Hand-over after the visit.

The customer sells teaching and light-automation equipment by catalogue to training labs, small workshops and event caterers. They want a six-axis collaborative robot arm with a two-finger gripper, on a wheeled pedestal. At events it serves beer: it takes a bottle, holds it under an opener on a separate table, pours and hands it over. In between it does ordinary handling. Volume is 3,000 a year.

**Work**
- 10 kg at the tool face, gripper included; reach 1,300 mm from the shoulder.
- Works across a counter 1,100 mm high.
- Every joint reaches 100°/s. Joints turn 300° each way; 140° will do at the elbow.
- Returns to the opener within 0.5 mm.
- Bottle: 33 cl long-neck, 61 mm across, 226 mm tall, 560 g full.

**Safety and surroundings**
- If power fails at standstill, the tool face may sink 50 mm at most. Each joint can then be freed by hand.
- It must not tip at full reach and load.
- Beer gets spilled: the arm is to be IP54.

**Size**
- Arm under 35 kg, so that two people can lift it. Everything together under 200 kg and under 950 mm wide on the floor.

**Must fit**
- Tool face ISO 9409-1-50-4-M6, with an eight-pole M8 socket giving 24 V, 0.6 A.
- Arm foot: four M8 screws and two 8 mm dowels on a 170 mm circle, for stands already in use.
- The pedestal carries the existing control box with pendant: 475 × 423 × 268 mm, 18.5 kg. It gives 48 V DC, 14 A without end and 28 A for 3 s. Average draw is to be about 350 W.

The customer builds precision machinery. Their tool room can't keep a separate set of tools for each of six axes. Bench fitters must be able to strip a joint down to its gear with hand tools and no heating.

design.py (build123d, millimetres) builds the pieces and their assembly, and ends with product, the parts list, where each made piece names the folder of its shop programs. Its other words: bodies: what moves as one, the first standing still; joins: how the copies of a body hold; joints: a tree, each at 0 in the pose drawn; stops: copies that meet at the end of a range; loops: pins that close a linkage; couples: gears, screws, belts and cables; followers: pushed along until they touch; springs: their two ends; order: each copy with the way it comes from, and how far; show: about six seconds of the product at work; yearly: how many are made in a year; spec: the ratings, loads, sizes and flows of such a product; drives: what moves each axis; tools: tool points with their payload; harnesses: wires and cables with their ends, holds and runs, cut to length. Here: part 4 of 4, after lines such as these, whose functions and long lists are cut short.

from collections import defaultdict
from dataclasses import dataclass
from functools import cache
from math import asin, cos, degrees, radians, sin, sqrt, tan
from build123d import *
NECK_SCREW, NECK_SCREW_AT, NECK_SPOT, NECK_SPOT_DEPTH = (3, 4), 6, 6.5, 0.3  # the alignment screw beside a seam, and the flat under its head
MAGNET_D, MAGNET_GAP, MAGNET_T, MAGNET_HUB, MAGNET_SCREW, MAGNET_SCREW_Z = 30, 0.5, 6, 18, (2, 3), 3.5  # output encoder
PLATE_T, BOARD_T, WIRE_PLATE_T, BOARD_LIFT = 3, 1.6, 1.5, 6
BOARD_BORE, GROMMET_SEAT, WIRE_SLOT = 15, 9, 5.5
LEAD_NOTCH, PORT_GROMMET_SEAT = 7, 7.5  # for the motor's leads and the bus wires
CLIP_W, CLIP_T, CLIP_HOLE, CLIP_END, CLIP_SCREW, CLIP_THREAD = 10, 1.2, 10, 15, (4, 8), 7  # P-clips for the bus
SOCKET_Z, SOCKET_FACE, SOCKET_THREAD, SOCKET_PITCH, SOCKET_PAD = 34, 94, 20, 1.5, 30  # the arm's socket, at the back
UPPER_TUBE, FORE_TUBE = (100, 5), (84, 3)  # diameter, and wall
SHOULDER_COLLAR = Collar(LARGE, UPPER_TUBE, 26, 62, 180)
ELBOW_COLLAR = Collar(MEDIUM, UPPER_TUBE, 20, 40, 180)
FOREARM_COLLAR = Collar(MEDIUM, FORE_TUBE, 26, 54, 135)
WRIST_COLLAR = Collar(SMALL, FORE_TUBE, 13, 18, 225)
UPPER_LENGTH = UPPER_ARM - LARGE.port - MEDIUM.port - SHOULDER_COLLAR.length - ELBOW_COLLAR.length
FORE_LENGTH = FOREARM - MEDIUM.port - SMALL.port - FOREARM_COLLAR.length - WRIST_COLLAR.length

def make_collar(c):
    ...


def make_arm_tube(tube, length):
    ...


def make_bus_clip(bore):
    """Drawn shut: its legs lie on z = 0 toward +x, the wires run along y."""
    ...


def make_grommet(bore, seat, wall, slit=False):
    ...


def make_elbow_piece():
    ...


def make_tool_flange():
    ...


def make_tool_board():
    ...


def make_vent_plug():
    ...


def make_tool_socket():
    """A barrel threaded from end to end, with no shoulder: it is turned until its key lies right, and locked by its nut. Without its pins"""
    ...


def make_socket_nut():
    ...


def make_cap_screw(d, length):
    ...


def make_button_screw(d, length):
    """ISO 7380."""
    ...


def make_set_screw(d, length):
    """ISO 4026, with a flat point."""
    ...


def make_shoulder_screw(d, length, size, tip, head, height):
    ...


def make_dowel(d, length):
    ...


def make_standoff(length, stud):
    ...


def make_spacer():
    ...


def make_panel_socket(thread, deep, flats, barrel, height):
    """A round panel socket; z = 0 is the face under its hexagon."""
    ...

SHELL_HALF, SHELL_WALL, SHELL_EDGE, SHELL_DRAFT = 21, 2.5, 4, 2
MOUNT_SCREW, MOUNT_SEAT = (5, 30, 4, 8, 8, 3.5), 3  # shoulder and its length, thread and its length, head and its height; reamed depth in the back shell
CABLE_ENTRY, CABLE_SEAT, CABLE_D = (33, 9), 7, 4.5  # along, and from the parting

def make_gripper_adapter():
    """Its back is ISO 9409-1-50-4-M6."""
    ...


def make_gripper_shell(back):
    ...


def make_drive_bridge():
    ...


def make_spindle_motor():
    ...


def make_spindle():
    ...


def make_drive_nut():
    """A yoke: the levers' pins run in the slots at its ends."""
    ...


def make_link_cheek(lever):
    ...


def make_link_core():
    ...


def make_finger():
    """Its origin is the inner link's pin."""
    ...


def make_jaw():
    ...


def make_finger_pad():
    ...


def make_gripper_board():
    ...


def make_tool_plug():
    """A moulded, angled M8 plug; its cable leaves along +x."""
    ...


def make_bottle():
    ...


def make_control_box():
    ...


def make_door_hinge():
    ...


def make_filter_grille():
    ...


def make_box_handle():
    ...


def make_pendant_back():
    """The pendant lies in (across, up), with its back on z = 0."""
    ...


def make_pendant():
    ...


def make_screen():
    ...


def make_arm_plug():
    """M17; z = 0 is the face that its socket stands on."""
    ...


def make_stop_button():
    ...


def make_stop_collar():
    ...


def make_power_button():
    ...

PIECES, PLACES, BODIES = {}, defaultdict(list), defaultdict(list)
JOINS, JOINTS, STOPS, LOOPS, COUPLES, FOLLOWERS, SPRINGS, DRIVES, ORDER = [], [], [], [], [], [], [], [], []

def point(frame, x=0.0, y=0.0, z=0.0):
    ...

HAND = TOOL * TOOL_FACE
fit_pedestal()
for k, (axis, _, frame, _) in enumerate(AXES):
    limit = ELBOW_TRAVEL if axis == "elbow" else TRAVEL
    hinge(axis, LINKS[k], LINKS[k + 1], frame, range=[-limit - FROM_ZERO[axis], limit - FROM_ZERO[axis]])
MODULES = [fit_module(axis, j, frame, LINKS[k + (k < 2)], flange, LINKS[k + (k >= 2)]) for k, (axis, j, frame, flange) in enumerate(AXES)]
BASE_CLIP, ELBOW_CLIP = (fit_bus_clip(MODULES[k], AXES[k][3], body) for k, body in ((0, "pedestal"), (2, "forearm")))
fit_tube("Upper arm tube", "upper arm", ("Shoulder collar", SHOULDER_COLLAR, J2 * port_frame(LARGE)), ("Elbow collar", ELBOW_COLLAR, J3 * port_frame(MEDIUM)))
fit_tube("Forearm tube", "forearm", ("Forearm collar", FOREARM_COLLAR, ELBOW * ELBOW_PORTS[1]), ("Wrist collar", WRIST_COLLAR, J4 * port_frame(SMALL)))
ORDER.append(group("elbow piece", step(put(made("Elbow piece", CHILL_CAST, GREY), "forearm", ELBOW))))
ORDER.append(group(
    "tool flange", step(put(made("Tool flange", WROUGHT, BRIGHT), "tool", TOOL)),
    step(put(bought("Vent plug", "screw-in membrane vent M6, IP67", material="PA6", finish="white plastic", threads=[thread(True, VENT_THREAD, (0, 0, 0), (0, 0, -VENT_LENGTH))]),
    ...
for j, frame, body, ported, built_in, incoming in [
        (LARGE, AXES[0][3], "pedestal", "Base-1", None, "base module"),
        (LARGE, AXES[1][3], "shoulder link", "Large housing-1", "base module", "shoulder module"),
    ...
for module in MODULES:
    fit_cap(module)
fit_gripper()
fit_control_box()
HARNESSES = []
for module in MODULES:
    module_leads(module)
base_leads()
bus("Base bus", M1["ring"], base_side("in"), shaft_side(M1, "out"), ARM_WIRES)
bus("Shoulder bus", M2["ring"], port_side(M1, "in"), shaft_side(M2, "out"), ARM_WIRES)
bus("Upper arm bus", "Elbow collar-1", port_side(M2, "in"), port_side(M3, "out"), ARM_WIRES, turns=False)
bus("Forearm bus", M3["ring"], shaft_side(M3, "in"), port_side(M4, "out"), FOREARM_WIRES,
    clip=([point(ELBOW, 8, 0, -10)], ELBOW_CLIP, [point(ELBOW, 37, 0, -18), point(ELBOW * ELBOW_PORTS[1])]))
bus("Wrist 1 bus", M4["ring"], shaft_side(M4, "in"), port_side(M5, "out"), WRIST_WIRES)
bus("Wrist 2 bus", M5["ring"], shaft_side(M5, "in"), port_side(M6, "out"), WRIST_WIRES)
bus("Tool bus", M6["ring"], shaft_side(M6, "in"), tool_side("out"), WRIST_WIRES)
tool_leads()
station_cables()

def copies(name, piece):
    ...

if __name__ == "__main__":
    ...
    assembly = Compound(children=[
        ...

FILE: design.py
        *copies("Bus clip 3", make_bus_clip(3)),  # Bus clip 3
        *copies("Bus clip 4", make_bus_clip(4)),  # Bus clip 4
        *copies("Wire grommet 2.5", make_grommet(2.5, GROMMET_SEAT, WIRE_PLATE_T, slit=True)),  # Wire grommet 2.5
        *copies("Wire grommet 3", make_grommet(3, GROMMET_SEAT, WIRE_PLATE_T, slit=True)),  # Wire grommet 3
        *copies("Wire grommet 4", make_grommet(4, GROMMET_SEAT, WIRE_PLATE_T, slit=True)),  # Wire grommet 4
        *copies("Port grommet 2.5", make_grommet(2.5, PORT_GROMMET_SEAT, PLATE_T, slit=True)),  # Port grommet 2.5
        *copies("Port grommet 3", make_grommet(3, PORT_GROMMET_SEAT, PLATE_T, slit=True)),  # Port grommet 3
        *copies("Port grommet 4", make_grommet(4, PORT_GROMMET_SEAT, PLATE_T, slit=True)),  # Port grommet 4
        *copies("Upper arm tube", make_arm_tube(UPPER_TUBE, UPPER_LENGTH)),  # Upper arm tube
        *copies("Forearm tube", make_arm_tube(FORE_TUBE, FORE_LENGTH)),  # Forearm tube
        *copies("Shoulder collar", make_collar(SHOULDER_COLLAR)),  # Shoulder collar
        *copies("Elbow collar", make_collar(ELBOW_COLLAR)),  # Elbow collar
        *copies("Forearm collar", make_collar(FOREARM_COLLAR)),  # Forearm collar
        *copies("Wrist collar", make_collar(WRIST_COLLAR)),  # Wrist collar
        *copies("Elbow piece", make_elbow_piece()),  # Elbow piece
        *copies("Tool flange", make_tool_flange()),  # Tool flange
        *copies("Tool board", make_tool_board()),  # Tool board
        *copies("Vent plug", make_vent_plug()),  # Vent plug
        *copies("Board spacer", make_spacer()),  # Board spacer
        *copies("Tool socket", make_tool_socket()),  # Tool socket
        *copies("Socket lock nut", make_socket_nut()),  # Socket lock nut
        *copies("Arm socket", make_panel_socket(SOCKET_THREAD, 12, 22, 17, 18)),  # Arm socket
        *copies("Box socket", make_panel_socket(SOCKET_THREAD, 0, 22, 17, 18)),  # Box socket
        *copies("Arm plug", make_arm_plug()),  # Arm plug
        *copies("Tool plug", make_tool_plug()),  # Tool plug
        *copies("Gripper adapter", make_gripper_adapter()),  # Gripper adapter
        *copies("Gripper back shell", make_gripper_shell(True)),  # Gripper back shell
        *copies("Gripper front shell", make_gripper_shell(False)),  # Gripper front shell
        *copies("Gripper board", make_gripper_board()),  # Gripper board
        *copies("Gripper grommet", make_grommet(CABLE_D, CABLE_SEAT, SHELL_WALL)),  # Gripper grommet
        *copies("Drive bridge", make_drive_bridge()),  # Drive bridge
        *copies("Gripper motor", make_spindle_motor()),  # Gripper motor
        *copies("Lead screw", make_spindle()),  # Lead screw
        *copies("Drive nut", make_drive_nut()),  # Drive nut
        *copies("Outer link cheek", make_link_cheek(True)),  # Outer link cheek
        *copies("Inner link cheek", make_link_cheek(False)),  # Inner link cheek
        *copies("Link core", make_link_core()),  # Link core
        *copies("Finger", make_finger()),  # Finger
        *copies("Jaw", make_jaw()),  # Jaw
        *copies("Finger pad", make_finger_pad()),  # Finger pad
        *copies("Beer bottle", make_bottle()),  # Beer bottle
        *copies("Control box", make_control_box()),  # Control box
        *copies("Box handle", make_box_handle()),  # Box handle
        *copies("Filter grille", make_filter_grille()),  # Filter grille
        *copies("Door hinge", make_door_hinge()),  # Door hinge
        *copies("Pendant back", make_pendant_back()),  # Pendant back
        *copies("Pendant", make_pendant()),  # Pendant
        *copies("Pendant screen", make_screen()),  # Pendant screen
        *copies("Stop button", make_stop_button()),  # Stop button
        *copies("Stop collar", make_stop_collar()),  # Stop collar
        *copies("Power button", make_power_button()),  # Power button
        *copies("Standoff 6 on 8", make_standoff(6, 8)),  # Standoff 6 on 8
        *copies("Standoff 6 on 6", make_standoff(6, 6)),  # Standoff 6 on 6
        *copies("Standoff 10 on 6", make_standoff(10, 6)),  # Standoff 10 on 6
        *copies("Standoff 15 on 5", make_standoff(15, 5)),  # Standoff 15 on 5
        *copies("Standoff 30 on 5", make_standoff(30, 5)),  # Standoff 30 on 5
        *copies("Screw M2.5x12", make_cap_screw(2.5, 12)),  # Screw M2.5x12
        *copies("Screw M3x12", make_cap_screw(3, 12)),  # Screw M3x12
        *copies("Screw M3x25", make_cap_screw(3, 25)),  # Screw M3x25
        *copies("Screw M4x12", make_cap_screw(4, 12)),  # Screw M4x12
        *copies("Screw M4x30", make_cap_screw(4, 30)),  # Screw M4x30
        *copies("Screw M4x35", make_cap_screw(4, 35)),  # Screw M4x35
        *copies("Screw M5x20", make_cap_screw(5, 20)),  # Screw M5x20
        *copies("Screw M5x35", make_cap_screw(5, 35)),  # Screw M5x35
        *copies("Screw M6x12", make_cap_screw(6, 12)),  # Screw M6x12
        *copies("Screw M6x16", make_cap_screw(6, 16)),  # Screw M6x16
        *copies("Screw M8x25", make_cap_screw(8, 25)),  # Screw M8x25
        *copies("Gripper shoulder screw", make_shoulder_screw(*MOUNT_SCREW)),  # Gripper shoulder screw
        *copies("Earth screw", make_cap_screw(6, 10)),  # Earth screw
        *copies("Alignment screw", make_cap_screw(*NECK_SCREW)),  # Alignment screw
        *copies("Set screw M2x3", make_set_screw(*MAGNET_SCREW)),  # Set screw M2x3
        *copies("Button screw M3x6", make_button_screw(3, 6)),  # Button screw M3x6
        *copies("Button screw M3x10", make_button_screw(3, 10)),  # Button screw M3x10
        *copies("Button screw M4x8", make_button_screw(*CLIP_SCREW)),  # Button screw M4x8
        *copies("Button screw M4x12", make_button_screw(4, 12)),  # Button screw M4x12
        *copies("Pin 2x12", make_dowel(2, 12)),  # Pin 2x12
        *copies("Pin 3x8", make_dowel(3, 8)),  # Pin 3x8
        *copies("Pin 3x20", make_dowel(3, 20)),  # Pin 3x20
        *copies("Pin 4x20", make_dowel(4, 20)),  # Pin 4x20
        *copies("Pin 5x8", make_dowel(5, 8)),  # Pin 5x8
        *copies("Pin 5x20", make_dowel(5, 20)),  # Pin 5x20
        *copies("Pin 5x40", make_dowel(5, 40)),  # Pin 5x40
        *copies("Pin 6x12", make_dowel(6, 12)),  # Pin 6x12
        *copies("Pin 8x20", make_dowel(8, 20)),  # Pin 8x20
    ])

product = {
    "name": "Collaborative robot arm, 10 kg, with bottle gripper and pedestal",
    "yearly": 3000,
    "pieces": PIECES,
    "bodies": dict(BODIES),
    "joins": JOINS,
    "joints": JOINTS,
    "stops": STOPS,
    "loops": LOOPS,
    "couples": COUPLES,
    "followers": FOLLOWERS,
    "springs": SPRINGS,
    "drives": DRIVES,
    "tools": [{"on": "Tool flange-1", "at": point(HAND), "payload_kg": 10}],
    "harnesses": HARNESSES,
    "order": ORDER,
    "show": [
        {"move": {"wrist 1": 12}, "seconds": 0.5},
        {"move": {"base": -70, "shoulder": -20, "elbow": 15, "wrist 1": 54.5, "wrist 2": 20, "wrist 3": -10}, "seconds": 1.5},
        {"move": {"wrist 3": 95}, "seconds": 1.2},
        {"move": {"wrist 3": -10}, "seconds": 0.8},
        {"move": {"grip": 10}, "seconds": 0.8},
        {"move": {"base": 0, "shoulder": 0, "elbow": 0, "wrist 1": 0, "wrist 2": 0, "wrist 3": 0, "grip": 0}, "seconds": 1.5},
    ],
    # 28.9 kg of arm and 18.5 of control box and pendant; pedestal (130) and gripper (1) are estimates
    # The 48 V and IP54 are the arm's: the box runs on mains, and the gripper is open at its links
    "spec": {"grams": 178400, "volts": 48, "watts": 350, "ip": 54, "mates": [["Tool flange-1", "PCD 50"], ["Base-1", "PCD 170"]],
             "loads": [{"on": "Tool flange-1", "newtons": 100, "way": [0, 0, -1], "at": point(HAND)}]},
}
